A start-up that delivers meals inside office towers needs an indoor delivery robot with a screen. Its couriers lose much of their time waiting for lifts. The robot must ride the lifts alone, keep meals and drinks locked up, and open for the customer at the screen. Paying tenants expect the first units this year, so nothing may wait for slow tooling.

It works among people, on stone and carpet, at 5 to 35 °C, with spilt drinks. Detection of people and stopping follow ISO 3691-4. One person must be able to push a stalled robot out of a lift, and staff must reach the meal without power. The battery is changed with the robot on the floor.

Lift doors are 800 mm wide, and cars 1,350 x 1,400 mm. The existing docks offer two 24 V, 15 A contacts, 85 and 134 mm above the floor.

The maker has a general metal and assembly shop. Its suppliers mould, cast, form, print, machine, cut gears, coat and build electronics.

| Target | Limit |
|---|---|
| Yearly volume | 50 |
| Parts and assembly; all tooling | EUR 15,000 each; EUR 40,000 |
| Payload | 10 kg, 25 litres, three cups 140 mm high |
| Length x width x height | 1,000 x 650 x 1,200 mm |
| Turning circle | 1.25 m |
| Empty mass | 105 kg |
| Speed, level | 1 m/s |
| Stop from full speed, loaded, level | 0.5 m |
| Ramp | climb 1:12; hold there unpowered |
| Steps | 10 mm from rest, 20 mm at 0.4 m/s |
| Running time | 5 h |
| Load on open door's edge; on stop button | 200 N each |
| Middle of screen above floor | 800 to 1,000 mm |

---

**What lifts and ramps demand**

Loaded, the robot weighs 95 + 10 = 105 kg. A 1:12 ramp takes 86 N, rolling about 21 N, and a start at 0.5 m/s² another 52 N: 159 N, or 5.0 N m a wheel. The other hard cases are a 20 mm sill and 200 N on the open door.

**Wheels that turn in a lift car and stay on the floor**

1. *Two driven wheels near the middle, four castors.* The hood is 890 x 580 mm, and its rear corner sweeps 547 mm about the axle: a 1.09 m circle. Driving at the rear castors' line would sweep 1.58 m.
2. *Sprung drive wheels.* With the front castors on a 20 mm sill, the frame rises 12.5 mm at the axle. Rigid wheels would hang in the air. Each drive unit therefore swings on a 145 mm trailing arm, -6.6 to +5.1 degrees: 16.7 mm down and 12.9 mm up. The top edge of a 1:12 ramp needs up to 12.7 mm; 30 mm rubber cones would stop the arms at 10, so they are cut to 28.5. A raised motor has 3.9 mm left in front in the deck's window; 3 mm less would leave it 0.9, and the cones give under load. On a raised arm the lower cone's tip stands 14 mm ahead of the upper one's, so the 20 mm tips meet only at their edges; whether they hold there under load is to be tested. The side covers' brackets have the inner corners of their feet cut off, which leaves the raised gearboxes 4.6 mm; square feet would stop them at 12.4 mm of rise, metal on metal.
3. *A soft spring.* At 2.1 N/mm and 54 mm of compression it gives about 115 N. With some 7.3 kg of drive unit, each wheel presses with about 187 N. A stiffer spring would grip better, but take load off the castors that keep the robot upright.
4. *A low pivot, far ahead.* It lies 67 mm high, so braking unloads a wheel by only 67/145 of the brake force. At friction 0.6 both wheels brake with 2 x 0.6 x 187 / (1 + 0.6 x 67/145) = 176 N. Reversing up the ramp has the same 176 N, against 159 N needed.

**A motor above the sill**

5. *Offset spur gears.* A 100 mm motor in line with the axle would hang 12.5 mm above the floor and strike a 20 mm sill. Two stages lift it 78 mm; the gearbox then clears the floor by 22.5 mm.
6. *Ratio 77/18 x 63/17 = 15.85.* The 200 W motor turns at 2,750 rpm, which gives 1.13 m/s. Its 0.69 N m becomes about 10 N m at the wheel, twice the need.
7. *Hardened 42CrMo4 gears.* At the 20 N m peak the slow mesh carries 20/0.0315 = 635 N, about 150 MPa at the 17-tooth pinion's root. The wheel's 187 N puts 187 x 76.5/40 = 358 N on the outer 6005 bearing, and the peak mesh adds 676 x 24/40 = 406 N: under 0.8 kN, against a static rating of about 6.5.
8. *Spring-applied brakes.* 1 N m at the motor is 15.9 N m at the wheel; holding on the ramp takes 2.7.

**Seeing people, and running the shift**

9. *Two 270 degree safety scanners at opposite corners* see all round through the slot between the lower covers and the hood. A safety PLC watches them, the stop button and both wheels' speed. It feeds the brakes itself and controls two contactors in series.
10. *A 24 V, 40 Ah pack.* 90 % of 960 Wh at 145 W lasts just over 5.9 h. It lies low in the front bay. Nickel-plated copper contacts in the nose meet the dock.

**Heavy below, light above**

11. *Welded S235 base, aluminium cabinet frame.* Steel sheet of 3 to 5 mm is cheap, stiff and low down. Above it, 3 mm aluminium decks on slotted posts save mass where it would tip the robot. 5 mm pads reinforce the deck at the castors. A 3 kg steel block lies at the back of the rear bay: without it, the open door's edge would have a margin of only 20 N. It acts 583 mm behind the front castors, the door's edge 437 mm ahead of them, so it adds 29 x 583/437 = 39 N.
12. *A cabinet that lifts off.* Two hooked spacers enter keyholes and slide 16 mm; two M8 screws lock it.

**A door under a screen**

13. *Hinged at the bottom.* A top-hinged door would cover the screen. A side-hinged one would reach about 450 mm forward; this one reaches about 300.
14. *Two check links carry the open door.* 200 N at its edge is 60 N m about the hinge. At a 153 mm lever that makes 390 N, or 195 N a link: 10 MPa beside the keyhole.
15. *Gas spring, pawl and solenoid.* The door presses on the pawl with about 20 N. At friction 0.6, release takes 0.6 x 20 x 30.5/60, plus 1.2 N of return spring: 7.3 N, against the solenoid's 10 at 24 V; its pull on a low pack with a warm coil is to be tested.
16. *A liner without holes* keeps drinks off the electronics. A stainless tray with a cup shelf lifts out.
17. *Screen and stop button stand on their own brackets*, so the thin roof carries no blow.

**Covers without injection tools**

18. The tooling limit is EUR 800 for each robot of the first year. Injection tools for covers this large would break it. Vacuum-formed 3 mm ABS needs only simple moulds, but asks for draft (1.5 degrees on the hood, 3 on the lower covers), round edges and routed openings. Nose and tail share one form.
19. Small intricate pieces are sintered in PA12, with no tool at all.

**Making**

- Brackets and frame: laser-cut and folded; the ballast is sawn from 150 x 20 mm flat bar. The steel is powder-coated.
- Gearbox: milled 6061, with the seats of each half bored in one set-up.
- Shafts and gears: turned, hardened, ground; the teeth are hobbed.
- Hubs: turned; rubber treads are vulcanised on.
- Clear light guides: laser-cut acrylic.
- Bosses: ABS rod, bonded in a jig. Cover screws float 1.5 mm each way.
- Bought: motors with brake and encoder, bearings, castors, battery, scanners, PLC, computers, cameras, display, gas spring, solenoid, latches and fasteners.

**Cables**

- Two combs carry most looms across the drive bay, above the moving motors.
- Three M12 feed-throughs link base and cabinet.
- Nose and tail have inline plugs. No wire crosses the door hinge: LEDs on the frame shine through holes in the door plate.

**Assembly**

1. Weld and coat the frame; fit pivot blocks, fenders and scanner guards.
2. Build each drive, pin its arm, and draw the spring down with the bridge's two long screws.
3. Fit battery, ballast, switchgear, computer and scanners.
4. Add nose, tail, castors, switches and side covers; lay the looms.
5. Bolt on the top plate; lower the hood.
6. Build the cabinet frame with liner, door, latch and electronics.
7. Add front, screen and roof, then the left shell from inside and the right shell from outside.
8. Hook the cabinet on, bolt it, plug it in and close the rear panel.

For a battery change, two toggle latches free the nose. It draws forward, its plugs and the pack's are parted, and two screws release the pack.

**Check against the brief**

| Target | Verdict |
|---|---|
| Volume 50 | One a week: forming, laser and printing suit it. Shop hours, and delivery times for first units this year, have to be worked out |
| Cost, tooling | Not costed, which must be done before release; formed covers, folded sheet and printing serve it |
| Payload | Room met: about 28 litres, 157 mm above the cup trims. 10 kg to be tested |
| Size | Met: 890 x 580 x about 1,080 mm, and 608 across the castors when they swing outward; with these further out 620 and 648, which leaves 2 mm for tolerances, still to be worked out |
| Turning circle | Met: 1.09 m; 1.11 m with the wider base |
| Mass | Not shown: 95 kg with ballast is an estimate, without the wider base and brake levers; all parts have to be weighed |
| Speed | Met: 1.13 m/s |
| Stop | 67 J / 176 N = 0.38 m at friction 0.6, which leaves 0.12/1.13 = 0.11 s to react; if scanner, PLC and brakes need more, full speed must come down. To be tested |
| Ramp | Met on the slope at friction 0.6, climbing and holding. At its top edge the drive wheels need up to 12.7 mm of rise and have 12.9; to be tested |
| Steps | 10 mm from rest: missed in reverse at friction 0.6, and forwards too, where the drive wheels need 0.65; to be tested. 20 mm: 8.4 J at 0.4 m/s, against 368 N x 0.02 m = 7.4 J for a castor pair, before impact losses; to be tested |
| Running time | Met by estimate with a new pack: 5.9 h; one worn below 84 % misses 5 h and has to be replaced |
| Open door, 200 N | 10 MPa in the links, against some 205 at yield; studs, tabs and hinges have to be worked out. The rear castors should lift only at about 260 N. To be tested |
| Stop button, 200 N | 38 MPa across its hole; whole bracket to be tested |
| Screen | Met: 904 mm |
| ISO 3691-4 | Two-channel layout; its performance levels have to be worked out, detection and stopping tested |
| Dock | Heights and current met: 85 and 134 mm, 16 A input. The hood stands 32 mm ahead of the contacts, so the buyer must be asked for the dock's reach; if it is shorter, they must move forward |
| Lift doors and cars, battery change | Met: at most 648 mm through 800, a 1.11 m circle in 1.35 m; the pack slides out 53 mm above the floor |
| Pushing a stalled robot | On the last 10 % of charge about 21 N plus gear drag on the level, but 0.646 x 374 = 242 N from rest at a 10 mm sill: to be tested with a run. Missed with a flat pack or a failed safety PLC, which alone can lift the brakes |
| Meal without power | The pawl can be pressed by hand with the rear panel unscrewed, about 450 mm inside; the reach is to be tested |
| Stone, carpet, spilt drinks, 5 to 35 °C | Not shown: below friction 0.53 it can't start up the ramp in reverse. Wet grip, drag on carpet, and heat and leaks under the covers are to be tested |

**Weak spots**

Two changes still need design work before release, and the model has neither: a wider base and a hand lever for the brakes.

- The 10 mm step from rest is too much in reverse. A castor pair needs 0.646 of its load as push, so 176 N lifts a pair carrying 272 N, and an evenly loaded pair then carries (1,030 - 293)/2 = 368 N. Forwards the arms press the wheels down and the push suffices, but the drive wheels themselves need friction 0.65 to climb the edge. The computer therefore backs the robot off 100 mm and takes a run: at 0.5 m/s² that brings 52 N x 0.1 m = 5.2 J, and lifting both wheels takes 374 N x 0.01 m = 3.7 J. It also turns the robot in the car to take steps nose first. The step from rest stays missed and open: the run is to be tested, and the buyer asked whether it will do. If not, the drive wheels must exceed 140 mm, which makes 0.6 enough forwards.
- Down the ramp at full speed, stopping takes about 0.75 m, so the computer holds the robot to 0.8 m/s once the inertial sensor shows the slope: 34 J / (176 - 86) N = 0.37 m. The safety PLC doesn't see the slope, so the scanners' fields for every speed are set for stopping down the ramp, at full speed 0.75 m, plus reaction time. Both are to be tested.
- With all castors turned inward, a side push of (932 - 374) x 165/900 = 102 N at 0.9 m lifts the far ones. A person leaning on it can do that, and about 932 x 165/900 = 171 N topples it, once the far drive wheel hangs free. Standing firm among people is therefore missed. Before release the castors must stand 20 mm further out on each side; the frame, scanner seats, covers and cable runs for that have to be worked out. Toppling then takes 192 N, to be tried with a push; the buyer must say what it has to withstand, and more would need castors with less trail. More than 3 kg of ballast would eat the reserve on the ramp, where 105 kg already need 159 of the 176 N.
- A flat pack leaves the brakes shut until the cable charger is plugged in. Before release both motor brakes need a hand lever that springs back, worked from outside; it needs neither pack nor PLC, but takes room beside the motors. That room, and a linkage that follows the swinging arms, have to be worked out.

design.py (build123d, millimetres) builds the pieces and their assembly, and ends with product, the parts list, where each made piece names the folder of its shop programs. Its other words: bodies: what moves as one, the first standing still; joins: how the copies of a body hold; joints: a tree, each at 0 in the pose drawn; stops: copies that meet at the end of a range; loops: pins that close a linkage; couples: gears, screws, belts and cables; rolls: how it runs on the floor; springs: their two ends; order: each copy with the way it comes from, and how far; show: about six seconds of the product at work; along: threaded on before the wire is fixed; carries: the load of its use; yearly: how many are made in a year; spec: the ratings, loads, sizes and flows of such a product; drives: what moves each axis; tools: tool points with their payload; harnesses: wires and cables with their ends, holds and runs, cut to length. Part 1 of 6:

FILE: design.py
"""Lift-riding indoor delivery robot: a cabinet with a screen and a latched door on a differential-drive base. The nose points to -y."""

import functools
import math
import re
from collections import namedtuple

from build123d import *


# Wheels
WHEEL_D, WHEEL_W, TRACK, AXLE_Y = 125, 32, 445, -38
AXLE_Z = WHEEL_D / 2
CASTOR_X, CASTOR_Y, TRAIL, CASTOR_STEM, STEM_L = 203, 305, 38, 12, 30
CASTORS = {"front left": (1, -1, 207), "front right": (-1, -1, 145), "rear left": (1, 1, -32), "rear right": (-1, 1, 32)}

# Welded frame
DECK_Z, DECK_T, DECK_W, DECK_L, DECK_CHAMFER = 155, 4, 452, 744, 59
FLOOR = DECK_Z + DECK_T
FRAME_T, FRAME_W, FRAME_L, FRAME_H, FRAME_LIP = 3, 444, 540, 156, 24
TOP_Z, TOP_T = FLOOR + FRAME_H, 5
CASTOR_PAD_T, CASTOR_PAD_TIP, CASTOR_PAD_R, CASTOR_PAD_HOLE = 5, 12, 6, 13
CLEARANCE, BAY_W, BAY_L, BAY_Y, BAY_PLAY = 50, 172, 280, -245, 0.3
BAY_EAR, BAY_EAR_AT, PEG_PITCH, PEG_Z, PEG_SLOT = (24, 22), (101, 125), 80, 20, (18, 11)
BALLAST, BALLAST_Y = (150, 128, 20), -71
BRACKET_T, SHIELD_T, REST_T = 2, 1.5, 4
MOTOR_WINDOW, PLUG_NOTCH, PLUGS_Y = (416, (-99, 25)), (96, 134, 10), -332
MOUNT, BRIDGE_TIES, SHIELD_ANGLE = (12.5, 3.2), (38, 80), 80
END_Y, END_FLANGE, TOGGLE_Z, GUIDE_Y, GUIDE_Z, GUIDE_D = -392, (60, 110), 74, (16, 31), 97, 5.5
COMB_Y, COMB_H, COMB_W, COMB_PITCH, COMB_TEETH = (36, -124), 50, 220, 20, 11
RAIL_AT, RAIL_L = (-5, -205), 380
RISER_X, SOCKET_Y, SOCKET_D = (-32, 0, 32), 165, 16
SWITCH_AT, SWITCH_PLATE, WELL, WELL_WALL = (-244, -330, 262), (70, 100), (140, 82, 40.5), 2
BREAKER_X, BUTTONS, KEY_SWITCH_AT, CHARGER_AT, BUTTON_D = -24, [(22, 15), (22, -15)], (51, 15), (51, -15), 16

# Drive unit; stations along the axle are measured from the robot's middle
COVER_AT, COVER_T, HOUSING_T, CAVITY_DEPTH = 138, 12, 53, 30
HOUSING_AT = COVER_AT + COVER_T
SEATS_AT = HOUSING_AT + CAVITY_DEPTH
GEARBOX_W, GEARBOX_LOW, GEARBOX_TOP, GEARBOX_WALL = 96, 40, 128, 14
FAST_M, PINION_TEETH, LAY_GEAR_TEETH = 0.8, 18, 77
SLOW_M, LAYSHAFT_TEETH, OUTPUT_TEETH = 1, 17, 63
BACKLASH = 0.06
LAY_Y = SLOW_M * (LAYSHAFT_TEETH + OUTPUT_TEETH) / 2
MOTOR_Y = LAY_Y + FAST_M * (PINION_TEETH + LAY_GEAR_TEETH) / 2
PINION_W, LAY_GEAR_W, OUTPUT_GEAR_W = 10, 8, 14
BEARINGS = {"6005": (25, 47, 12), "6001": (12, 28, 8), "608": (8, 22, 7)}
SEAL = (25, 40, 7)
SHAFT_D, LAY_SEAT_D, MOTOR_SHAFT_D, PRESS = 20, 12, 8, 0.03
PINION_HUB, PINION_PIN_D, END_FLOAT, K5 = (12, 8), 2.5, 0.3, 0.004
OUTPUT_STEPS = [(12 + K5, 8), (15, 11), (SHAFT_D + PRESS, 16), (30, 3), (25 + K5, 25), (SHAFT_D - 0.01, 25)]  # diameter, length
LAY_STEPS = [(8 + K5, 7), (LAY_SEAT_D + PRESS, 10), (SLOW_M * (LAYSHAFT_TEETH + 2), 19), (11, 1), (8 + K5, 7)]
KEY, KEY_SINK, KEYWAY_TOP, KEYS = 6, 3.5, 12.8, [(27, 14), (75, 20)]  # DIN 6885 keys: middle along the shaft, length
HUB_AT, HUB_D, HUB_BOSS, HUB_RECESS = 205, 109, (40, 1.5), (34, 8)
HUB_L = WHEEL_W + HUB_BOSS[1]
MOTOR_D, MOTOR_L, MOTOR_PILOT, MOTOR_HOLES, MOTOR_SEAT = 100, 80, 26, 40, 6.5
BRAKE_D, BRAKE_L, ENCODER_D, ENCODER_L = 56, 29, 40, 16
DOWELS, DOWEL_D, DOWEL_L = [(-41, 92), (41, 92)], 4, 16
ARM_X, ARM_Z, ARM_W, ARM_H, ARM_T, PIVOT_Y, PIVOT_Z, PIVOT_D, PIVOT_BUSH_D = 171, 83, 64, 60, 4, -183, 67, 10, 12
ARM_NOSE = 14
BLOCK_W, BLOCK_T, BLOCK_H, PIVOT_BOLT_L = 53.6, 25, 100, 70
RISE, DROOP, TONGUE_T, DROOP_Y = 5.1, -6.6, 4, 38  # the wheel rises 12.9 and drops 16.7
SPRING_D, SPRING_WIRE, SPRING_COILS, SPRING_FREE, SPRING_L = 38, 3, 9, 124, 70
SPRING_Z = AXLE_Z + GEARBOX_TOP + TONGUE_T
BRIDGE_W, BRIDGE_T, BRIDGE_SPAN, STUD_L = 40, 4, (-60, 96), 12

# Hood and lower covers
WALL, BOND = 3, 0.15
HOOD_W, HOOD_L, HOOD_R, HOOD_LOW, HOOD_SHOULDER, HOOD_EDGE_R, HOOD_DRAFT = 580, 890, 45, 206, 320, 18, 1.5
SADDLE_Z, SADDLE_FRONT, SADDLE_REAR, SADDLE_R = 425, (198, -296), (150, 245), 35
HOOD_OPENING = [(0, -395), (50, -391), (100, -379), (140, -361), (170, -341), (188, -323), (199, -300), (204, -270), (203, -200), (198, -100), (191, 0), (181, 100), (172, 180), (168, 215), (164, 238), (150, 247), (125, 249), (70, 251), (0, 253)]
HOOD_REST_Y, HOOD_REST_Z, HOOD_SCREW_X, LUG = 235, 262, 276, 20
RECESS_Z, RECESS_W, RECESS_H, RECESS_DEPTH, RECESS_TAPER, RECESS_LIP, RECESS_BLEND = 268, 182, 82, 37, 13, 2, 5
MASK, MASK_SLOT, CAMERA_X, CAMERA_Z, CAMERA_BACK = (136, 40, 2), (41, 17), 24.5, 266, -380
BELT_X, BELT_Y, BELT_LOW, BELT_TOP, BELT_R, BELT_EDGE_R = 272, 412, 138, 168, 54, 5
NOSE_DEPTH, SIDE_DEPTH, COVER_DRAFT = 16, 26, 3
NOSE = [(-217, BELT_TOP, 7), (-217, BELT_LOW, 7), (-101, 136, 55), (-94, CLEARANCE, 10), (94, CLEARANCE, 10), (101, 136, 55), (176, BELT_LOW, 7), (176, BELT_TOP, 7)]
SKIRT = [(-325, BELT_TOP, 7), (-325, BELT_LOW, 7), (-215, BELT_LOW, 40), (-195, 60, 12), (165, 60, 12), (185, BELT_LOW, 40), (357, BELT_LOW, 7), (357, BELT_TOP, 7)]
DIFFUSER = [(-264, -410, 48), (174, -410, 3), (148, -384, 3), (148, -345, 3), (-264, -345, 12)]
STRIP_X, STRIP_ANGLE = -35, (10, 1)
PULL_W, PULL_L = 56, 13
SONAR_X, SONAR_Z, SONAR_PITCH, SONAR_D = 132, 155, 26, 16
CONTACT, CONTACT_Z = (34, 24, 8), (134, 85)
CARRIER_T, CONTACT_SCREW_X, WASHER_T = 6, 9, 0.8
NOSE_BOSSES, SKIRT_BOSS_Y, SKIRT_BOSS_Z = [(x, z) for x in (-60, 60) for z in (72, 124)], 113, 118
BOSS_D, BOSS_L, FLOAT_HOLE = 18, 14, 7  # an M4 cover screw floats 1.5 each way under its captive washer
SCANNER_AT, SCANNER_W, SCANNER_BACK, SCANNER_H, SCANNER_NECK, GUARD_D, GUARD_LUG = (230, -384), 102, 52, 152, 60, 108, 6.6

# Cabinet skin: a side profile cut by a U-shaped hull
LIP, LEAN = (-425, 358), 14
ARCH = [(LIP[0] + (z - LIP[1]) * math.tan(math.radians(LEAN)), z) for z in (300, 400, 500, 600, 680, 745)]
ARCH += [(-302, 823), (-255, 898), (-192, 947), (-116, 974), (-40, 981)]
ARCH += [(50, 974), (140, 942), (205, 872), (239, 762), (250, 620), (250, 520), (250, 410), (250, 300)]
U_RIM = [(-30, 357.5), (0, 358), (60, 363), (121, 381), (173, 412), (210, 452), (238, 512), (256, 588), (266, 680), (270, 780), (269, 880), (264, 1000)]
U_BELLY = [(-30, 351), (0, 352), (75, 357), (145, 375), (200, 410), (229, 452), (250, 512), (264, 588), (271, 680), (273, 780), (271, 880), (266, 1000)]
HULL = [(-440, -0.1, 1), (-300, 0.75, 1), (-160, 1, 0.995), (-20, 1, 0.955), (120, 1, 0.875), (260, 1, 0.77)]  # y, share of the belly, width factor
RIM, RIM_R, RIM_DRAFT, RIM_CROWN_R, SHELL_GAP = 21, 10, 0.022, 4500, 0.2
SUNK, CROWN_R, TUCK, TRIM_R = 5, 2700, 13, 6
KEEL_OPENING, REAR_SILL = (105, -385, 195), 428
ROOF_SEAM_Y, REAR_SEAM_Z = -70, 850
PANEL_W, PANEL_TOP = 448, 928
AERIALS, AERIAL_H, AERIAL_HOLE = [(62, 22), (62, 104)], 106, 6.5
SMA_D, AERIAL_JOINT = 6.35, 15  # SMA jack, 1/4-36 UNS
STOP_AT, STOP_HOLE, STOP_COLLAR_HOLE, STOP_SUNK, STOP_SLOPE = (-74, 178), 22.3, 32, 6.5, 50  # IEC 60947-5-1 mounting hole
STOP_SEAT_W, STOP_T, STOP_R, STOP_STRUT_SLOPE = 44, 4, 6, 22

# Door; heights run up the leaning front from the lip, depths run inward
DOOR_U = [(0, 40), (55, 44), (112, 63), (156, 96), (186, 138), (206, 190), (219, 258), (226, 330)]
DOOR_TOP = DOOR_U[-1][1]
DOOR_FACE, DOOR_RIM, DOOR_BACK, DOOR_GAP, DOOR_EDGE_R = 2, 24, 27, 3, 6
SCOOP_W, SCOOP_H, SCOOP_R, SCOOP_ANGLE, LIGHT_T, LIGHT_GAP, LIGHT_W, LIGHT_COUNT = 270, 36, 90, 41, 3, 0.3, 440, 21
LIGHT_RAIL, LIGHT_TENON, LED_GAP = (380, 15, 10, 2), 15, 0.5
EYE_AT, EYE = 359, (90, 25, 25)
ALU_T, ALU_R, FRAME_FACE, FRAME_TOP = 3, 4, 30, 378
FRAME_U, WEDGE_X, WEDGE_UP = [(0, 16), (60, 20), (121, 38), (170, 68), (205, 108), (231, 167), (247, 245), (254, 330), (255, FRAME_TOP)], 206, (150, 346)
CLEAT_X, CLEAT_W = 110, 34
MOUTH = [(-146, 114, 28), (146, 114, 28), (188, 283, 12), (-188, 283, 12)]  # its sill holds a spill in the liner
HINGE_UP, HINGE_IN, HINGE_X, HINGE_T, HINGE_BLOCK_W, KNUCKLE_D, NECK_R = 22, 15, 56, 10, 18, 11, (26, 34)
HINGE_FOOT, HINGE_PIN_D = 14.6, 5
HINGE_BUSH_D, DOOR_OPEN, GASKET_T = 7, 90, 4.5
DOOR_BUFFERS, LATCH_PLAY, SHIM_T, SHIMS, STRIKER_SCREWS = [(124, 301), (195, 310)], 0.3, 0.5, 2, (-9, -28)
SHELL_LUG, SHELL_LUGS, LUG_GAP = (20, 15, 7), {"Rim lug": (50, 0), "Chin lug": (40, 5.5)}, 0.35  # width, thickness, heel; reach and bevel
LUG_SEATS = [("Rim lug", (212, 281), -6.5), ("Rim lug", (194, 190), -15.5), ("Chin lug", (140, 86), -57)]  # a point of the door frame and the way to the shell
STAY_UP, STAY_LUG_H, STAY_LUG_T, STAY_SHUT, STAY_OPEN = 74, 22, 5, 173, 265
LINK_X, LINK_UP, LINK_W, LINK_T, LINK_PLAY, LINK_PIN_D, LINK_PIN_H, LINK_KEYHOLE = 208, 250, 18, 3, 0.5, 6, 14, 22
LINK_BLOCK, LINK_STUD, LINK_STUD_AT, LINK_TAB_W = (10, 30, 20), [(16, 11), (7, 4), (11, 2)], (-280, 590), 50
STRIKER_X, STRIKER_UP, PAWL_Y, PAWL_T, PAWL_TAIL, PAWL_SWING = 140, 319, -265, 3, 60, 9.4
PAWL = [(-1.5, -30.5), (-3, -32), (4, -39, 1), (10, -39, 3), (10, 3, 5), (5, 9, 2), (5, PAWL_TAIL + 6, 1), (-5, PAWL_TAIL + 6, 1), (-5, 9, 2), (-8, 4, 3), (-8, -8, 5), (3, -14, 2), (3, -30.5, 0.5)]
SOLENOID, SOLENOID_AXIS, SOLENOID_REACH, SLEEVE = (39, 28, 24), 13, 44, [(16, 11.5), (7, 3.4)]
RETURN_D, RETURN_WIRE, RETURN_COILS, RETURN_FREE, RETURN_L = 12, 0.6, 3, 19, 15

# Cabinet frame
ADAPTER_Z, ADAPTER_T, ADAPTER_W, ADAPTER_Y = 444, 6, 320, (-360, 228)
SPACERS, HOOKS, SPACER_D, DRIVER_HOLE = [(-80, 150), (80, 150)], [(-80, -208), (80, -208)], 30, 16
HOOK_NECK, HOOK_FOOT, HOOK_SLIDE, COUNTERSINK_D = (10, TOP_T + 0.4), (20, 4), 16, 13.5
SPACER_L = ADAPTER_Z - TOP_Z - TOP_T
BAY_FLOOR, MID_DECK_Z, MID_DECK_W, TOP_DECK_Z = ADAPTER_Z + ADAPTER_T, 640, 434, 955.8
SHELF_Z = MID_DECK_Z + ALU_T
LOW_POSTS, HIGH_POSTS = [(-130, 150), (130, 150)], [(x, y) for x in (-130, 130) for y in (-80, 20)]
LINER_W, LINER_Y, LINER_FLARE, LINER_R = 300, (-410, 75), 15, 28
TRAY, TRAY_Y, TRAY_T, HEM = (272, 380, 10), -148, 1, 4
RACK, RACK_Y, CUP_HOLE, CUP_PITCH = (266, 92, 25), 120, 75, 92  # 158 of headroom above the rack
TAB_W, STRUT_SLOPE, SHELF_SLOT, SHELF_SLOT_Y = 30, 27, (96, 36, 18), 190
BOARD_T, BOARD_LIFT, LIGHT_BOARD, LATCH_BOARD, BOARD_EDGE = 1.6, 7, (110, 50), (90, 60), 4.5

# Screen
SCREEN_AT, SCREEN_LEAN, PICTURE = (0, -304.5, 903.5), 21, (217, 136)
POD = [(157, 0), (155, 45), (146, 76), (120, 92.5), (90, 96), (50, 97.5), (0, 98)]
POD_RIM, POD_RIM_DEPTH, POD_DEPTH, GLASS_T = 5, 12, 27, 3
DISPLAY, VESA, VESA_DROP, COLUMN_END = (232, 150, 15), 75, 15, 85  # VESA 75

# Bought electrics: width, depth, height
CASES = {"Motor controller": (130, 120, 40), "Computer": (160, 120, 60), "Access point": (110, 60, 30), "Inertial sensor": (36, 30, 14), "Display computer": (120, 110, 40), "Router": (100, 70, 30), "Converter": (66, 50, 30)}
RAIL_UNITS = {"Contactor": (45, 70, 82), "Fuse block": (110, 80, 57), "Safety PLC": (112, 90, 107)}
BATTERY, BATTERY_STEP, EAR, EAR_T, RAIL = (160, BAY_L, 92), (70, 52), 12, 2, (35, 27, 7.5)  # EN 60715 rail
LED_STRIP, SCOOP_STRIP_T, SIDE_STRIP_Z = (360, 4, 2.5), 1.5, 213

X, Y, Z = Vector(1, 0, 0), Vector(0, 1, 0), Vector(0, 0, 1)
CUT = Mode.SUBTRACT
PITCH = {3: 0.5, 4: 0.7, 5: 0.8, 6: 1, 8: 1.25, 12: 1.75}
CLEAR = {3: 3.4, 4: 4.5, 5: 5.5, 6: 6.6, 8: 9, 12: 12.5}
CLINCH, CLINCH_SHANK = {4: (5.4, 7.9, 2), 6: (8.7, 11, 4)}, 0.9  # self-clinching nuts: hole, body, height


# ---------------------------------------------------------------- sketches and features


def outline(*corners):
    """A face through corners (x, y) or (x, y, radius)."""
    edges, ends = [], []
    for before, corner, after in zip(corners[-1:] + corners[:-1], corners, corners[1:] + corners[:1]):
        at, radius = Vector(corner[:2]), sum(corner[2:])
        back, on = ((Vector(p[:2]) - at).normalized() for p in (before, after))
        half = math.radians(back.get_angle(on)) / 2
        reach = radius / math.tan(half)
        ends.append((at + back * reach, at + on * reach))
        if radius:
            edges.append(Edge.make_three_point_arc(ends[-1][0], at + (back + on).normalized() * (radius / math.sin(half) - radius), ends[-1][1]))
    edges += [Edge.make_line(a[1], b[0]) for a, b in zip(ends, ends[1:] + ends[:1]) if (a[1] - b[0]).length > 1e-6]
    return upward(Face(Wire(edges)))


def upward(face):
    return face if face.normal_at().Z > 0 else -face


def oblong(xs, ys, radius=0):
    return outline((xs[0], ys[0], radius), (xs[1], ys[0], radius), (xs[1], ys[1], radius), (xs[0], ys[1], radius))


def flowing(*runs, radius=0):
    """A face bounded by a spline through each run of points; lines join the runs, and the corners are rounded."""
    runs = [[Vector(p) for p in run] for run in runs]
    edges = [Edge.make_spline(run) for run in runs if len(run) > 1]
    edges += [Edge.make_line(a[-1], b[0]) for a, b in zip(runs, runs[1:] + runs[:1]) if (a[-1] - b[0]).length > 1e-6]
    face = upward(Face(Wire(edges)))
    return upward(face.fillet_2d(radius, face.vertices())) if radius else face


def oval(points):
    """A face inside a closed spline that starts at its lowest point."""
    return upward(Face(Wire([Edge.make_spline([Vector(p) for p in points + points[:1]], tangents=[X, X], scale=False)])))


def grown(face, by):
    return upward(Face(face.outer_wire().offset_2d(by))) if by else face


def span(size, middle=0):
    return middle - size / 2, middle + size / 2


def both(half):
    """Points from the middle outward, with their mirror image before them."""
    return [(-x, y) for x, y in half[::-1] if x] + list(half)


def grid(xs, ys, zs):
    return [(x, y, z) for x in xs for y in ys for z in zs]


def pad(face, levels, plane=Plane.XY, mode=Mode.ADD):
    """Sketches a face on a plane and extrudes it from one level to the other."""
    with BuildSketch(plane.offset(min(levels)), mode=Mode.PRIVATE) as sketch:
        add(face)
    extrude(sketch.sketch, abs(levels[1] - levels[0]), dir=plane.z_dir, mode=mode)


def block(xs, ys, zs, radius=0, mode=Mode.ADD):
    pad(oblong(xs, ys, radius), zs, mode=mode)


def barrel(d, levels, at=((0, 0),), plane=Plane.XY, mode=Mode.ADD):
    with Locations(*[plane.location * Pos(x, y, sum(levels) / 2) for x, y in at]):
        Cylinder(d / 2, abs(levels[1] - levels[0]), mode=mode)


def bore(d, levels, at=((0, 0),), plane=Plane.XY):
    barrel(d, levels, at, plane, CUT)


def turned(*corners, mode=Mode.ADD):
    """Revolves a half section of corners (radius, z) about z."""
    revolve(Plane.XZ * outline(*corners), Axis.Z, mode=mode)


def ring(outer, inner, levels, lead=0.3):
    a, b, (low, high) = inner / 2, outer / 2, levels
    turned((a + lead, low), (b - lead, low), (b, low + lead), (b, high - lead), (b - lead, high), (a + lead, high), (a, high - lead), (a, low + lead))


def stepped(steps, lead=0.4):
    """The outer line of a shaft, with a lead-in chamfer on each step."""
    line, z, sizes = [], 0, [0, *(d for d, _ in steps), 0]
    for before, (d, length), after in zip(sizes, steps, sizes[2:]):
        line += [(d / 2 - lead, z), (d / 2, z + lead)] if d > before else [(d / 2, z)]
        z += length
        line += [(d / 2, z - lead), (d / 2 - lead, z)] if d > after else [(d / 2, z)]
    return line


def teeth(module, count):
    """The outline of a 20 degree involute gear, with a tooth on +x."""
    pitch, angle = module * count / 2, math.radians(20)
    base, root, tip = pitch * math.cos(angle), pitch - 1.25 * module, pitch + module
    start = max(base, root)

    def flank(radius, side):
        roll = math.acos(min(base / radius, 1))
        half = (math.pi * module / 2 - BACKLASH) / (2 * pitch) + math.tan(angle) - angle - math.tan(roll) + roll
        return Vector(radius * math.cos(half), side * radius * math.sin(half))

    tooth = [Edge.make_three_point_arc(*(flank(r, side) for r in (start, pitch, tip))) for side in (-1, 1)]
    tooth += [Edge.make_line(flank(root, side), flank(start, side)) for side in (-1, 1) if start > root]
    tooth += [Edge.make_line(flank(tip, -1), flank(tip, 1)), Edge.make_line(flank(root, 1), flank(root, -1).rotate(Axis.Z, 360 / count))]
    return upward(Face(Wire([edge.rotate(Axis.Z, 360 * k / count) for k in range(count) for edge in tooth])))


def edge(at, out, toward):
    """Where a bend starts: the middle of a sheet's edge on the inside of the bend, the way out of the sheet and the way it folds."""
    return Plane(at, x_dir=Vector(out).cross(Vector(toward)), z_dir=toward)


def folded(start, angle, radius):
    return Plane(start.location * Pos(0, 0, radius) * Rot(angle, 0, 0) * Pos(0, 0, -radius))


def flange(start, width, t, leg, angle=90, radius=None, corner=3):
    """Adds a bend and its leg (a length or a face), and returns the plane of the leg's inner face."""
    radius = radius or t
    section = Face(Wire.make_polygon([start.from_local_coords((x * width / 2, 0, z)) for x, z in ((-1, 0), (1, 0), (1, -t), (-1, -t))]))
    revolve(section, Axis(start.origin + start.z_dir * radius, start.x_dir), angle)
    plane = folded(start, angle, radius)
    if not isinstance(leg, Face):
        leg = outline((-width / 2, 0), (width / 2, 0), (width / 2, leg, corner), (-width / 2, leg, corner))
    pad(leg, (-t, 0), plane)
    return plane


def onward(plane, length, back=0):
    """The far edge of a leg; with back, the sheet's thickness, the next bend goes the other way."""
    return edge(plane.from_local_coords((0, length, -back)), plane.y_dir, plane.z_dir * (-1 if back else 1))


def hem(start, width):
    flange(start, width, TRAY_T, HEM, 180, corner=1.5)


def hat(way, ends, width, height, t, foot):
    """A top-hat of sheet that stands on z = 0; its flat top runs between ends along way."""
    block(*((ends, span(width)) if way == X else (span(width), ends)), (height - t, height))
    for end, side in zip(ends, (-1, 1)):
        wall = flange(edge(way * end + Z * (height - t), way * side, -Z), width, t, height - 4 * t, corner=0)
        flange(onward(wall, height - 4 * t, t), width, t, foot)


# ---------------------------------------------------------------- sculpted bodies

FRONT = Plane(Location((0, *LIP), (90 - LEAN, 0, 0)))
SCREEN = Plane(Location(SCREEN_AT, (90 - SCREEN_LEAN, 0, 0)))
FASCIA_PLANE = Plane(Location((0, -270, 700), (55, 0, 0)))
ROOF_PLANE = Plane(Location((0, 80, 920), (-25, 0, 0)))
REAR_PLANE = Plane(Location((0, 230, 640), (-80, 0, 0)))
BEHIND = Plane(Location((0, 230, 640), (-90 - LEAN, 0, 0)))
BELOW = Plane((0, 0, LIP[1]), x_dir=X, z_dir=-Z)
TRIM_SLANT = 3
ABOVE = Plane(Location((0, 0, 900), (0, -TRIM_SLANT, 0)))
BEFORE = Plane(Location((0, -300, 0), (90, -TRIM_SLANT, 0)))
RECESS_Y = -HOOD_L / 2 + (RECESS_Z - HOOD_LOW) * math.tan(math.radians(HOOD_DRAFT))
RECESS = Plane(Location((0, RECESS_Y, RECESS_Z), (90 - HOOD_DRAFT, 0, 0)))
RECESS_CUT = Plane(Location((0, RECESS_Y, RECESS_Z), (90 + HOOD_DRAFT, 0, 0)))
SWITCHES = Plane(SWITCH_AT, x_dir=-Y, z_dir=-X)


def beside(points, inset, count):
    """Even points on a curve that runs inset to the left of a spline."""
    guide = Edge.make_spline([Vector(p) for p in points])
    return [guide @ (k / count) + (guide % (k / count)).rotate(Axis.Z, 90) * inset for k in range(count + 1)]


def bow(points, *corners):
    closing = [points[-1], *corners, points[0]]
    return Wire([Edge.make_spline(points, parameters=list(range(len(points)))), *map(Edge.make_line, closing, closing[1:])])


@functools.cache
def crown(inset):
    """The crowned side profile of the black panels and the door."""
    return Solid.make_loft([Plane.YZ.offset(x) * bow(beside(ARCH, -inset - x * x / (2 * CROWN_R), 30)) for x in (-300, 0, 300)])


@functools.cache
def arch(inset):
    """The side profile of the left shell, with draft from the middle outward."""
    return Solid.make_loft([Plane.YZ.offset(x) * bow(beside(ARCH, -inset - x * RIM_DRAFT - x * x / (2 * RIM_CROWN_R), 30)) for x in (-12, 144, 300)])


@functools.cache
def hull(inset):
    """The left half of the U-shaped hull."""
    sections = []
    for y, share, width in HULL:
        points = beside([((a + (c - a) * share) * width, b + (d - b) * share) for (a, b), (c, d) in zip(U_RIM, U_BELLY)], inset, 16)
        sections.append(Plane.XZ.offset(-y) * bow(points, Vector(points[0].X, points[-1].Y)))
    return Solid.make_loft(sections)


def rim_edges(body):
    return [e for e in body.edges() if e.bounding_box().max.X > RIM]


@functools.cache
def shell_body(inset):
    body = (arch(inset) & hull(inset)).solid()
    return body.fillet(RIM_R - inset, rim_edges(body))


@functools.cache
def rim_line(inset, depth):
    """Points beside the left rim: from the front lip, over the top, to the bottom of the back."""
    line = Wire(rim_edges((arch(depth) & hull(inset)).solid()))
    points = [p for p in line.positions([k / 100 for k in range(101)]) if p.X > 5]
    return points if points[0].Y < 0 else points[::-1]


def seen(plane, points):
    return [tuple(plane.to_local_coords(Vector(p)))[:2] for p in points]


def spot(body, start, way):
    """The plane that touches a body where a ray from inside leaves it."""
    at, normal = max(body.find_intersection_points(Axis(start, way)), key=lambda hit: hit[0].dot(way))
    normal *= math.copysign(1, normal.dot(way))
    return Plane(at, z_dir=normal)


def mirrored(plane):
    return Plane((-plane.origin.X, plane.origin.Y, plane.origin.Z), z_dir=(-plane.z_dir.X, plane.z_dir.Y, plane.z_dir.Z))


@functools.cache
def hood_body(inset, low=HOOD_LOW):
    drop, flank = 0.55 * inset, 0.8 * inset
    (front_x, front_y), (rear_x, rear_y), radius = SADDLE_FRONT, SADDLE_REAR, SADDLE_R - inset
    with BuildPart() as body:
        for z in (low, HOOD_SHOULDER - drop):
            step = inset + (z - HOOD_LOW) * math.tan(math.radians(HOOD_DRAFT))
            with BuildSketch(Plane.XY.offset(z)):
                RectangleRounded(HOOD_W - 2 * step, HOOD_L - 2 * step, HOOD_R - step)
        with BuildSketch(Plane.XY.offset(SADDLE_Z - drop)) as saddle:
            Polygon((flank - front_x, front_y + inset), (front_x - flank, front_y + inset), (rear_x - flank, rear_y - inset), (flank - rear_x, rear_y - inset), align=None)
            fillet(saddle.vertices(), radius)
        loft(ruled=True)
        fillet(body.edges().filter_by_position(Axis.Z, *span(2 * WALL, HOOD_SHOULDER)), HOOD_EDGE_R - inset)
    return body.part


def tray_body(corners, depth, inset, past=0):
    """A drafted cover with a rounded face edge; its rim lies on z = 0."""
    with BuildPart() as body:
        with BuildSketch(Plane.XY.offset(-past)):
            add(grown(outline(*corners), past * math.tan(math.radians(COVER_DRAFT)) - inset))
        extrude(amount=depth - inset + past, taper=COVER_DRAFT)
        fillet(body.faces().sort_by(Axis.Z)[-1].edges(), BELT_EDGE_R - inset)
    return body.part


def door_outline(inset):
    points = beside(both(DOOR_U), inset, 20)
    for end in (0, -1):
        points[end] = Vector(points[end].X, DOOR_TOP - inset)
    return flowing(points, radius=10 - inset)


@functools.cache
def door_body(inset, past=0):
    """The door's pan, drafted 1 in 16, in the coordinates of the front."""
    sides = Solid.make_loft([Pos(0, 0, -depth) * door_outline(inset + (DOOR_RIM - depth) / 16).outer_wire() for depth in (DOOR_RIM + past, 0)], ruled=True)
    body = (sides & crown(DOOR_FACE + inset).moved(FRONT.location.inverse())).solid()
    return body.fillet(DOOR_EDGE_R - inset, body.faces().sort_by(Axis.Z)[-1].edges())


def scoop(inset, over=0):
    """The finger scoop in the door's top edge."""
    slope = math.radians(SCOOP_ANGLE)
    foot, low = SCOOP_W / 2 - SCOOP_H / math.tan(slope) - inset * math.tan(slope / 2), DOOR_TOP - SCOOP_H + inset
    half = foot + (DOOR_TOP + over - low) / math.tan(slope)
    return outline((-half, DOOR_TOP + over), (-foot, low, SCOOP_R - inset), (foot, low, SCOOP_R - inset), (half, DOOR_TOP + over))


LIGHT_INSET = LIGHT_GAP + LIGHT_T / 2
LIGHT_PATH = Wire(scoop(LIGHT_INSET, -5).edges().sort_by(Axis.Y)[:-1])
LIGHT_POINTS = sorted(tuple(LIGHT_PATH @ (k / (LIGHT_COUNT - 1)))[:2] for k in range(LIGHT_COUNT))


@functools.cache
def liner_body(inset, past=0):
    height = MID_DECK_Z - BAY_FLOOR - 0.5
    with BuildPart() as body:
        for z in (inset, height + past):
            side, front, back = ((z * math.sin(angle) - inset) / math.cos(angle) for angle in map(math.radians, (LINER_FLARE, COVER_DRAFT, LEAN)))
            with BuildSketch(Plane.XY.offset(z)):
                add(oblong(span(LINER_W + 2 * side), (LINER_Y[0] - front, LINER_Y[1] + back), 40 - inset))
        loft(ruled=True)
        fillet(body.edges().group_by(Axis.Z)[0], LINER_R - inset)
    return body.part


def pod_outline(inset):
    half = [(x, -y) for x, y in POD[:0:-1]] + POD[:-1]
    wide, high = 1 - inset / POD[0][0], 1 - inset / POD[-1][1]
    return oval([(s * x * wide, s * y * high) for s in (1, -1) for x, y in half])


# ---------------------------------------------------------------- trim lines of the formed pieces


def shell_trims():
    """Plane, outline and reach of the left shell's openings: back, keel, top and front."""
    line, (keel, keel_front, keel_rear), past = rim_line(RIM, WALL / 2), KEEL_OPENING, -20
    front = seen(BEFORE, [p for p in line if p.Y < 0 and p.Z < 890])
    top = seen(ABOVE, [p for p in line if p.Z > 852])
    back = seen(BEHIND, [p for p in line if p.Y > 0 and REAR_SILL < p.Z < 915])
    return [
        (BEHIND, flowing(back, [(past, back[-1][1])], [(past, back[0][1])], radius=TRIM_R), (-160, 100)),
        (BELOW, oblong((past, keel), (-keel_rear, -keel_front), 15), (-35, 20)),
        (ABOVE, flowing(top, [(past, top[-1][1])], [(past, top[0][1])], radius=TRIM_R), (-90, 100)),
        (BEFORE, flowing([(past, front[0][1]), *front], [(past, front[-1][1])], radius=TRIM_R), (-110, 140)),
    ]


def panel_outline(plane, side, *middles):
    """A panel between two mirrored side lines; each end is a curve through its middle point, or the side lines meet there."""
    left = seen(plane, side)
    right = [(-x, y) for x, y in left[::-1]]
    ends = seen(plane, middles)
    if len(ends) == 1:
        return flowing(right + left, [left[-1], ends[0], right[0]], radius=TRIM_R)
    return flowing(left, [left[-1], ends[1], right[0]], right, [right[-1], ends[0], left[0]], radius=TRIM_R)


def on_roof(x, y, depth=SUNK + WALL):
    return spot(crown(depth), (x, y, 700), Z)


def on_back(x, z, depth=SUNK + WALL):
    return spot(crown(depth), (x, 0, z), Y)


def window(points, radius):
    """An upright window of the fascia through the points of its lower and upper edges."""
    (half, low), (_, high) = seen(FASCIA_PLANE, points)
    return oblong((-half, half), (low, high), min(radius, (high - low) / 2))


def front_windows():
    eye = [FRONT.from_local_coords((EYE[0] / 2 + 1, EYE_AT + s * (EYE[1] / 2 + 1.5), -SUNK - 1.5)) for s in (-1, 1)]
    neck = [spot(crown(SUNK), SCREEN.from_local_coords((52, s * 50 - VESA_DROP, -150)), SCREEN.z_dir).origin for s in (-1, 1)]
    return [window(eye, 12), window(neck, 8)]


def fascia_trims():
    side = [p for p in rim_line(TUCK, SUNK) if p.Y < ROOF_SEAM_Y - 12]
    side.append(on_roof(side[-1].X - 0.5, ROOF_SEAM_Y - 0.3).origin)
    doorway = [FRONT.from_local_coords((p.X, p.Y, -SUNK - p.X**2 / (2 * CROWN_R))) for p in beside(both(DOOR_U), -DOOR_GAP, 20)]
    for end in (0, -1):
        doorway[end] += FRONT.y_dir * 9
    return [panel_outline(FASCIA_PLANE, side, on_roof(0, ROOF_SEAM_Y - 0.3).origin), flowing(seen(FASCIA_PLANE, doorway), radius=TRIM_R), *front_windows()]


def upper_panel_trims():
    half, foot = PANEL_W / 2, DOOR_TOP + LIGHT_T + DOOR_GAP
    low, low_middle = (FRONT.from_local_coords((x, foot, -SUNK - x * x / (2 * CROWN_R))) for x in (half, 0))
    high, high_middle = (spot(crown(SUNK), (x, 0, PANEL_TOP - x * x / (3 * CROWN_R)), -Y).origin for x in (half, 0))
    return [panel_outline(FASCIA_PLANE, [low, high], low_middle, high_middle), *front_windows()]


def roof_trims():
    side = [p for p in rim_line(TUCK, SUNK) if p.Y > ROOF_SEAM_Y + 12 and p.Z > REAR_SEAM_Z + 12]
    side = [on_roof(side[0].X + 0.5, ROOF_SEAM_Y + 0.3).origin, *side, on_back(side[-1].X - 2, REAR_SEAM_Z + 0.5).origin]
    return [panel_outline(ROOF_PLANE, side, on_roof(0, ROOF_SEAM_Y + 0.3).origin, on_back(0, REAR_SEAM_Z + 0.5).origin)]


def rear_panel_trims():
    sill = min(p.Z for p in rim_line(RIM, WALL / 2) if p.Y > 0 and p.Z > REAR_SILL) + 2
    side = [p for p in rim_line(RIM + 2, WALL / 2) if p.Y > 0 and sill + 6 < p.Z < REAR_SEAM_Z - 12]
    last = side[-1] + (side[-1] - side[-2]) * ((side[-1].Z - sill) / (side[-2].Z - side[-1].Z))
    side = [on_back(side[0].X + 1, REAR_SEAM_Z - 0.5).origin, *side, last - X]
    return [panel_outline(REAR_PLANE, side, on_back(0, REAR_SEAM_Z - 0.5).origin, on_back(0, sill).origin)]


def well_outline(inset):
    return oblong(span(WELL[0] - 2 * inset), span(WELL[1] - 2 * inset), 16 - inset)


def hood_trims():
    """Plane, outline and reach of the hood's openings: camera recess, saddle and switch well."""
    saddle = oval(HOOD_OPENING + [(-x, y) for x, y in HOOD_OPENING[-2:0:-1]])
    return [
        (RECESS_CUT, oblong(span(RECESS_W + 0.6), span(RECESS_H + 0.6), RECESS_H / 2 + 0.3), (-10, 10)),
        (Plane.XY, saddle, (HOOD_SHOULDER, SADDLE_Z + 5)),
        (Plane(SWITCHES.location * Location((0, 0, WELL[2]), (HOOD_DRAFT, 0, 0))), well_outline(WELL_WALL), (-10, 10)),
    ]


def belt_windows(contacts):
    eyes = [Pos(s * SONAR_X + x, SONAR_Z) * Face(Wire.make_circle(SONAR_D / 2 + 0.3)) for s in (-1, 1) for x in span(SONAR_PITCH)]
    return eyes + [oblong(span(CONTACT[0] + 1), span(CONTACT[1] + 1, z), 3.5) for z in CONTACT_Z if contacts]


LINER_FRONT = Plane(Pos(0, 0, -BAY_FLOOR) * FRONT.offset(-FRAME_FACE - ALU_T - 0.5).location)


# ---------------------------------------------------------------- where the copies stand


def pair(*places):
    """The base repeats itself after half a turn."""
    return [turn * place for turn in (Rot(), Rot(0, 0, 180)) for place in places]


def sides(x, y, z, turn=Rot()):
    return [Pos(s * x, y, z) * turn for s in (1, -1)]


def on_drives(y, station, turn=0):
    """A place in each drive unit: y above the axle, z outward along it."""
    return [Plane((0, AXLE_Y, AXLE_Z), x_dir=Y * s, z_dir=X * s).location * Pos(0, y, station) * Rot(0, 0, turn) for s in (1, -1)]


def on_front(x, up, depth, turn=Rot()):
    return FRONT.location * Pos(x, up, -depth) * turn


def within(piece, *places):
    return [place * inner for place in PLACES[piece] for inner in places]


def boss_feet(*spots):
    return [plane.offset(-BOSS_L - BOND) for left in spots for plane in (left, mirrored(left))]


def on_side(y, z):
    return spot(hull(WALL), (0, y, z), X)


def lug_places(name, at, angle):
    """A lug behind each side of the door frame; its end lies against the shell."""
    middle = on_front(*at, FRAME_FACE + ALU_T + SHELL_LUG[1] / 2, Rot(0, 0, angle))
    way = Plane(middle).x_dir
    wall = spot(hull(WALL), middle.position, way)
    x, up, z = FRONT.to_local_coords(wall.origin - way * (SHELL_LUGS[name][0] + LUG_GAP))
    return [on_front(s * x, up, -z, Rot(0, 0, 90 + s * (angle - 90))) for s in (1, -1)]


def board_holes(size, z):
    return grid(span(size[0] - 2 * BOARD_EDGE), span(size[1] - 2 * BOARD_EDGE), [z])


FLIP = Rot(180, 0, 0)
SHELL_FEET = {"Spider": boss_feet(on_side(205, 490)), "Middle deck": boss_feet(on_side(-200, 715), on_side(90, 715)), "Top deck": boss_feet(on_side(-35, 925))}
FASCIA_FEET, ROOF_FEET = boss_feet(on_roof(110, -175)), [*boss_feet(on_roof(120, 110)), Plane((0, -35, TOP_DECK_Z + ALU_T))]
REAR_SEATS = {"Spider": [on_back(x, 480) for x in (90, -90)], "Middle deck": [on_back(x, 664).offset(-0.15) for x in (110, -110)]}
FRAME_SEATS = [Plane(on_front(x, 328, FRAME_FACE + ALU_T)) for x in (-200, -70, 70, 200)]
HINGE_AT = on_front(0, HINGE_UP, HINGE_IN).position
STAY_PIN = on_front(0, STAY_UP, DOOR_BACK + STAY_LUG_H).position
STAY_ANCHOR = Vector(0, STAY_PIN.Y + STAY_SHUT, ADAPTER_Z - STAY_LUG_H)
STAY = Plane(STAY_ANCHOR, x_dir=STAY_PIN - STAY_ANCHOR, z_dir=X)
LINK_PIN, LINK_ANCHOR = on_front(0, LINK_UP, DOOR_BACK + LINK_PIN_H).position, Vector(0, *LINK_STUD_AT)
LINK = Plane(LINK_PIN, x_dir=LINK_ANCHOR - LINK_PIN, z_dir=X)
LINK_REACH = (HINGE_AT + (LINK_PIN - HINGE_AT).rotate(Axis.X, DOOR_OPEN) - LINK_ANCHOR).length
STOP_SEAT = Plane(Location(on_roof(*STOP_AT, SUNK).origin, (-STOP_SLOPE, 0, 0))).offset(-STOP_SUNK)
STOP_BEND = edge((0, STOP_SEAT_W / 2, -STOP_T), Y, -Z)
STOP_KNEE = STOP_SEAT.from_local_coords(folded(STOP_BEND, 90 - STOP_SLOPE, STOP_R).origin)
PAWL_AT = Vector(STRIKER_X, PAWL_Y, SHELF_Z + SOLENOID_AXIS)
PLUNGER_PIN = PAWL_AT + Y * PAWL_TAIL
RETURN_AT = PLUNGER_PIN + X * (SOLENOID[0] / 2 - SOLENOID_REACH)
HINGES = [on_front(s * HINGE_X, HINGE_UP, HINGE_IN, Rot(0, 90 * s, 0)) for s in (1, -1)]
CLEAT_Y = LIP[0] + (ADAPTER_Z - ALU_T - ALU_R - LIP[1]) * math.tan(math.radians(LEAN)) + (FRAME_FACE + 2 * ALU_T + ALU_R) / math.cos(math.radians(LEAN))
CLEAT_BEND = edge((0, 0, -ALU_T), -Y, -Z)
SHIELD_BEND = edge((0, 0, 42), Z, -Y)
SCREEN_BEND = edge((0, -70, -COLUMN_END - ALU_T), -Y, -Z)
SCREEN_KNEE = SCREEN.from_local_coords(folded(SCREEN_BEND, SCREEN_LEAN, ALU_R).origin)
SHAFT_AT, LAYSHAFT_AT, HOUSING_END = HOUSING_AT - BEARINGS["6001"][2], HOUSING_AT - BEARINGS["608"][2], HOUSING_AT + HOUSING_T
HINGE_DROP, SLEEVE_L = ADAPTER_Z - HINGE_AT.Z, sum(length for _, length in SLEEVE)
LIGHT_UP, DIFFUSER_BACK = DOOR_TOP + 2 + LIGHT_T / 2, DIFFUSER[-1][1]
STRIP_UP = LIGHT_UP + (LIGHT_T - LED_STRIP[1]) / 2
LIGHT_LEADS = [(100, STRIP_UP), LIGHT_POINTS[-2]]
CUPS = [(k * CUP_PITCH, 0) for k in (-1, 0, 1)]
ARM_WEB = AXLE_Y - GEARBOX_W / 2 - PIVOT_Y

PLACES = {
    "Deck": [Pos(0, 0, DECK_Z)],
    "Girder": pair(Pos(FRAME_W / 2, 0, FLOOR)),
    "Bulkhead": pair(Pos(0, -FRAME_L / 2, FLOOR)),
    "Bay": pair(Pos(0, BAY_Y, CLEARANCE)),
    "Top plate": [Pos(0, 0, TOP_Z)],
    "Castor pad": pair(*sides(CASTOR_X, -CASTOR_Y, FLOOR)),
    "Castor stem": [Pos(sx * CASTOR_X, sy * CASTOR_Y, DECK_Z) for sx, sy, _ in CASTORS.values()],
    "Castor fork": [Pos(sx * CASTOR_X, sy * CASTOR_Y) * Rot(0, 0, turn) for sx, sy, turn in CASTORS.values()],
    "Pivot block": sides(ARM_X, PIVOT_Y, DECK_Z),
    "Drive arm": sides(ARM_X, PIVOT_Y, PIVOT_Z),
    "Pivot bolt": [Pos(s * (ARM_X - PIVOT_BOLT_L / 2), PIVOT_Y, PIVOT_Z) * Rot(0, 90 * s, 0) for s in (1, -1)],
    "Gearbox housing": on_drives(0, HOUSING_AT),
    "Gearbox cover": on_drives(0, COVER_AT),
    "Output shaft": on_drives(0, SHAFT_AT, 90),
    "Output gear": on_drives(0, SEATS_AT - OUTPUT_STEPS[3][1] - OUTPUT_GEAR_W, 90),
    "Layshaft": on_drives(LAY_Y, LAYSHAFT_AT, 90),
    "Lay gear": on_drives(LAY_Y, HOUSING_AT + LAY_STEPS[1][1] - LAY_GEAR_W, 90),
    **{name: on_drives(MOTOR_Y, station, 90 + 180 / PINION_TEETH) for name, station in (("Motor rotor", COVER_AT), ("Motor pinion", HOUSING_AT + 1))},
    **dict.fromkeys(["Bearing 6005 inner", "Bearing 6005 outer"], on_drives(0, SEATS_AT)),
    **dict.fromkeys(["Bearing 6001 inner", "Bearing 6001 outer"], on_drives(0, SHAFT_AT)),
    **dict.fromkeys(["Bearing 608 inner", "Bearing 608 outer"], on_drives(LAY_Y, LAYSHAFT_AT) + on_drives(LAY_Y, SEATS_AT)),
    "Lip seal": on_drives(0, HOUSING_END - SEAL[2]),
    **dict.fromkeys(["Motor stator", "Brake body", "Brake disc", "Encoder", "Encoder magnet"], on_drives(MOTOR_Y, COVER_AT)),
    **dict.fromkeys(["Wheel hub", "Tread"], on_drives(0, HUB_AT, 90)),
    "Wheel washer": on_drives(0, HUB_AT + HUB_L - HUB_RECESS[1]),
    "Stop tongue": sides(ARM_X, AXLE_Y, SPRING_Z - TONGUE_T),
    "Drive spring": sides(ARM_X, AXLE_Y, SPRING_Z),
    "Spring bridge": sides(ARM_X, AXLE_Y, FLOOR),
    "Battery": [Pos(0, BAY_Y, CLEARANCE + FRAME_T)],
    "Battery plate": [Pos(0, BAY_Y - BAY_L / 2, 0)],
    "Ballast": [Rot(0, 0, 180) * Pos(0, BAY_Y + BALLAST_Y, CLEARANCE + FRAME_T)],
    **dict.fromkeys(["Breaker bracket", "Switch well"], [SWITCHES.location]),
    "Rail": [Pos(*RAIL_AT, FLOOR)],
    "Cable comb": [Pos(0, COMB_Y[0], FLOOR), Pos(0, COMB_Y[1], FLOOR) * Rot(0, 0, 180)],
    "Inertial sensor": [Pos(0, COMB_Y[1], FLOOR)],
    "Motor controller": [Pos(-95, 155, FLOOR)],
    "Controller shield": [Pos(-95, 218, FLOOR)],
    "Computer": [Pos(99, 175, FLOOR)],
    "Access point": [Plane((FRAME_W / 2 - FRAME_T, 150, 265), x_dir=-Y, z_dir=-X).location],
    "Light board": [Pos(-15, 302, FLOOR + BOARD_LIFT)],
    "Speaker": [Pos(72, 302, FLOOR)],
    "Board shield": [Pos(12, 301, FLOOR)],
    "Camera bracket": [Pos(0, CAMERA_BACK, TOP_Z + TOP_T)],
    "Nose camera": sides(CAMERA_X, CAMERA_BACK, CAMERA_Z, Rot(90, 0, 0)),
    "Deck socket": [Pos(x, SOCKET_Y, TOP_Z + TOP_T) for x in RISER_X],
    **dict.fromkeys(["Scanner", "Scanner head", "Scanner bracket", "Scanner guard"], pair(Pos(*SCANNER_AT, DECK_Z) * Rot(0, 0, -45))),
    "Fender": pair(Pos(BELT_R - BELT_X, BELT_R - BELT_Y, BELT_LOW)),
    "End plate": pair(Pos(0, END_Y, 0)),
    "Nose": [Plane.XZ.offset(BELT_Y - NOSE_DEPTH).location],
    "Tail": [Rot(0, 0, 180) * Plane.XZ.offset(BELT_Y - NOSE_DEPTH).location],
    "Diffuser": pair(Pos(0, 0, BELT_TOP)),
    "Contact block": [Pos(0, WALL - BELT_Y, sum(CONTACT_Z) / 2) * Rot(90, 0, 0)],
    "Charging contact": [Pos(0, CONTACT[2] - 1 - BELT_Y, z) * Rot(90, 0, 0) for z in CONTACT_Z],
    "Ultrasonic unit": pair(*sides(SONAR_X, END_Y - FRAME_T, SONAR_Z, Rot(90, 0, 0))),
    **dict.fromkeys(["Toggle latch", "Toggle catch"], pair(*[Plane((s * BAY_W / 2, END_Y, TOGGLE_Z), x_dir=Y, z_dir=X * s).location for s in (1, -1)])),
    "Side cover": pair(Plane.YZ.offset(BELT_X - SIDE_DEPTH).location),
    "Cover bracket": pair(*[Pos(BELT_X - WALL - BOSS_L, s * SKIRT_BOSS_Y, DECK_Z) for s in (1, -1)]),
    "Hood rest": pair(*[Pos(FRAME_W / 2, s * HOOD_REST_Y, HOOD_REST_Z) for s in (1, -1)]),
    "Hood lug": pair(*[Pos(HOOD_SCREW_X, s * HOOD_REST_Y, HOOD_REST_Z + LUG / 2) for s in (1, -1)]),
    **dict.fromkeys(["Hood", "Left shell", "Right shell"], [Pos()]),
    "Camera bezel": [RECESS.location],
    "Camera mask": [RECESS.offset(-RECESS_DEPTH).location],
    "LED strip": [*pair(Pos(STRIP_X, DIFFUSER_BACK + LED_STRIP[2], BELT_TOP + LED_STRIP[1] / 2) * Rot(90, 0, 0)), *pair(Plane((FRAME_W / 2, 0, SIDE_STRIP_Z), x_dir=Y, z_dir=X).location), on_front(0, STRIP_UP, FRAME_FACE)],
    "Strip angle": pair(Pos(STRIP_X, DIFFUSER_BACK + LED_STRIP[2] + STRIP_ANGLE[1], BELT_TOP - STRIP_ANGLE[1]) * Rot(0, 0, 180)),
    "Scoop strip": [on_front(0, 0, FRAME_FACE)],
    "Spacer": [Pos(x, y, TOP_Z + TOP_T) for x, y in SPACERS],
    "Hook spacer": [Pos(x, y, TOP_Z + TOP_T) for x, y in HOOKS],
    "Adapter plate": [Pos(0, 0, ADAPTER_Z)],
    **dict.fromkeys(["Spider", "Liner"], [Pos(0, 0, BAY_FLOOR)]),
    "Spill tray": [Pos(0, TRAY_Y, BAY_FLOOR + WALL + 3)],
    "Low post": [Pos(x, y, BAY_FLOOR) for x, y in LOW_POSTS],
    "High post": [Pos(x, y, SHELF_Z) for x, y in HIGH_POSTS],
    "Middle deck": [Pos(0, 0, MID_DECK_Z)],

    "Top deck": [Pos(0, 0, TOP_DECK_Z)],
    "Cleat": sides(CLEAT_X, CLEAT_Y, ADAPTER_Z),
    **dict.fromkeys(["Door frame", "Gasket", "Door skin", "Door plate", "Door grip", "Grip light"], [FRONT.location]),
    "Light line": [on_front(0, LIGHT_UP - LIGHT_T / 2, 0, Rot(-90, 0, 0))],
    "Light rail": [on_front(0, LIGHT_UP + LIGHT_T / 2, FRAME_FACE, Rot(-90, 0, 180))],
    "Door buffer": [on_front(s * x, up, FRAME_FACE, FLIP) for x, up in DOOR_BUFFERS for s in (1, -1)],
    **{name: [place for seat in LUG_SEATS if seat[0] == name for place in lug_places(*seat)] for name in SHELL_LUGS},
    "Wedge boss": [on_front(s * WEDGE_X, up, FRAME_FACE, Rot(0, 0, 90 - 90 * s)) for s in (1, -1) for up in WEDGE_UP],
    "Hinge block": [Plane(HINGE_AT + X * s * (HINGE_X - HINGE_BLOCK_W / 2), x_dir=Y, z_dir=X).location for s in (1, -1)],
    "Hinge arm": [on_front(s * (HINGE_X + 1.2 + HINGE_T / 2), HINGE_UP, HINGE_IN, Rot(0, 90, 0)) for s in (1, -1)],
    "Hinge bush": [hinge * Pos(0, 0, 1.2) * FLIP for hinge in HINGES],
    "Stay lug": [on_front(0, STAY_UP, DOOR_BACK, FLIP), Pos(0, STAY_ANCHOR.Y, ADAPTER_Z) * FLIP],
    "Stay tube": [STAY.location],
    "Stay rod": [STAY.location * Pos((STAY_PIN - STAY_ANCHOR).length, 0, 0)],
    "Check link": [Pos(s * LINK_X, 0, 0) * LINK.location for s in (1, -1)],
    "Link block": [on_front(s * (LINK_X - LINK_T / 2 - LINK_PLAY - LINK_BLOCK[0] / 2), LINK_UP, DOOR_BACK, Rot(180, 0, 90 - 90 * s)) for s in (1, -1)],
    "Link stud": [Pos(s * (MID_DECK_W / 2 + ALU_R), *LINK_STUD_AT) * Rot(0, -90 * s, 0) for s in (1, -1)],
    "Striker": [on_front(STRIKER_X, STRIKER_UP, DOOR_BACK + SHIMS * SHIM_T, Rot(0, 180, 0))],
    "Striker shim": [on_front(STRIKER_X, STRIKER_UP, DOOR_BACK + k * SHIM_T, Rot(0, 180, 0)) for k in range(SHIMS)],
    "Door magnet": [on_front(-STRIKER_X - 16, 305, DOOR_RIM)],  # toward one end of the reed
    "Reed switch": [Pos(-STRIKER_X, -296, SHELF_Z)],
    "Pawl": [Pos(PAWL_AT)],
    "Pawl sleeve": [Pos(STRIKER_X, PAWL_Y, SHELF_Z)],
    "Solenoid": [Pos(PLUNGER_PIN - X * SOLENOID_REACH)],
    "Solenoid plunger": [Pos(PLUNGER_PIN)],
    "Return spring": [Pos(RETURN_AT) * Rot(0, 90, 0)],
    "Plunger clip": [Pos(RETURN_AT + X * RETURN_L) * Rot(0, 90, 0)],
    "Cable bush": [on_front(x, up, FRAME_FACE + ALU_T, FLIP) for x, up in LIGHT_LEADS],
    "Deck edging": [Pos(0, -DECK_L / 2, DECK_Z)],
    "Shelf edging": [Pos(0, SHELF_SLOT_Y, MID_DECK_Z)],
    "Upper camera": [on_front(0, EYE_AT, FRAME_FACE)],
    "Latch board": [Pos(180, -150, SHELF_Z + BOARD_LIFT) * Rot(0, 0, 90)],
    "Display computer": [Pos(0, -100, SHELF_Z)],
    "Router": [Pos(45, 105, SHELF_Z)],
    "Converter": [Pos(-70, 100, SHELF_Z)],
    **dict.fromkeys(["Fascia", "Upper panel"], [FASCIA_PLANE.location]),
    "Roof": [ROOF_PLANE.location],
    "Rear panel": [REAR_PLANE.location],
    **dict.fromkeys(["Screen rim", "Screen glass", "Screen back", "Screen bracket", "Display", "Display panel"], [SCREEN.location]),
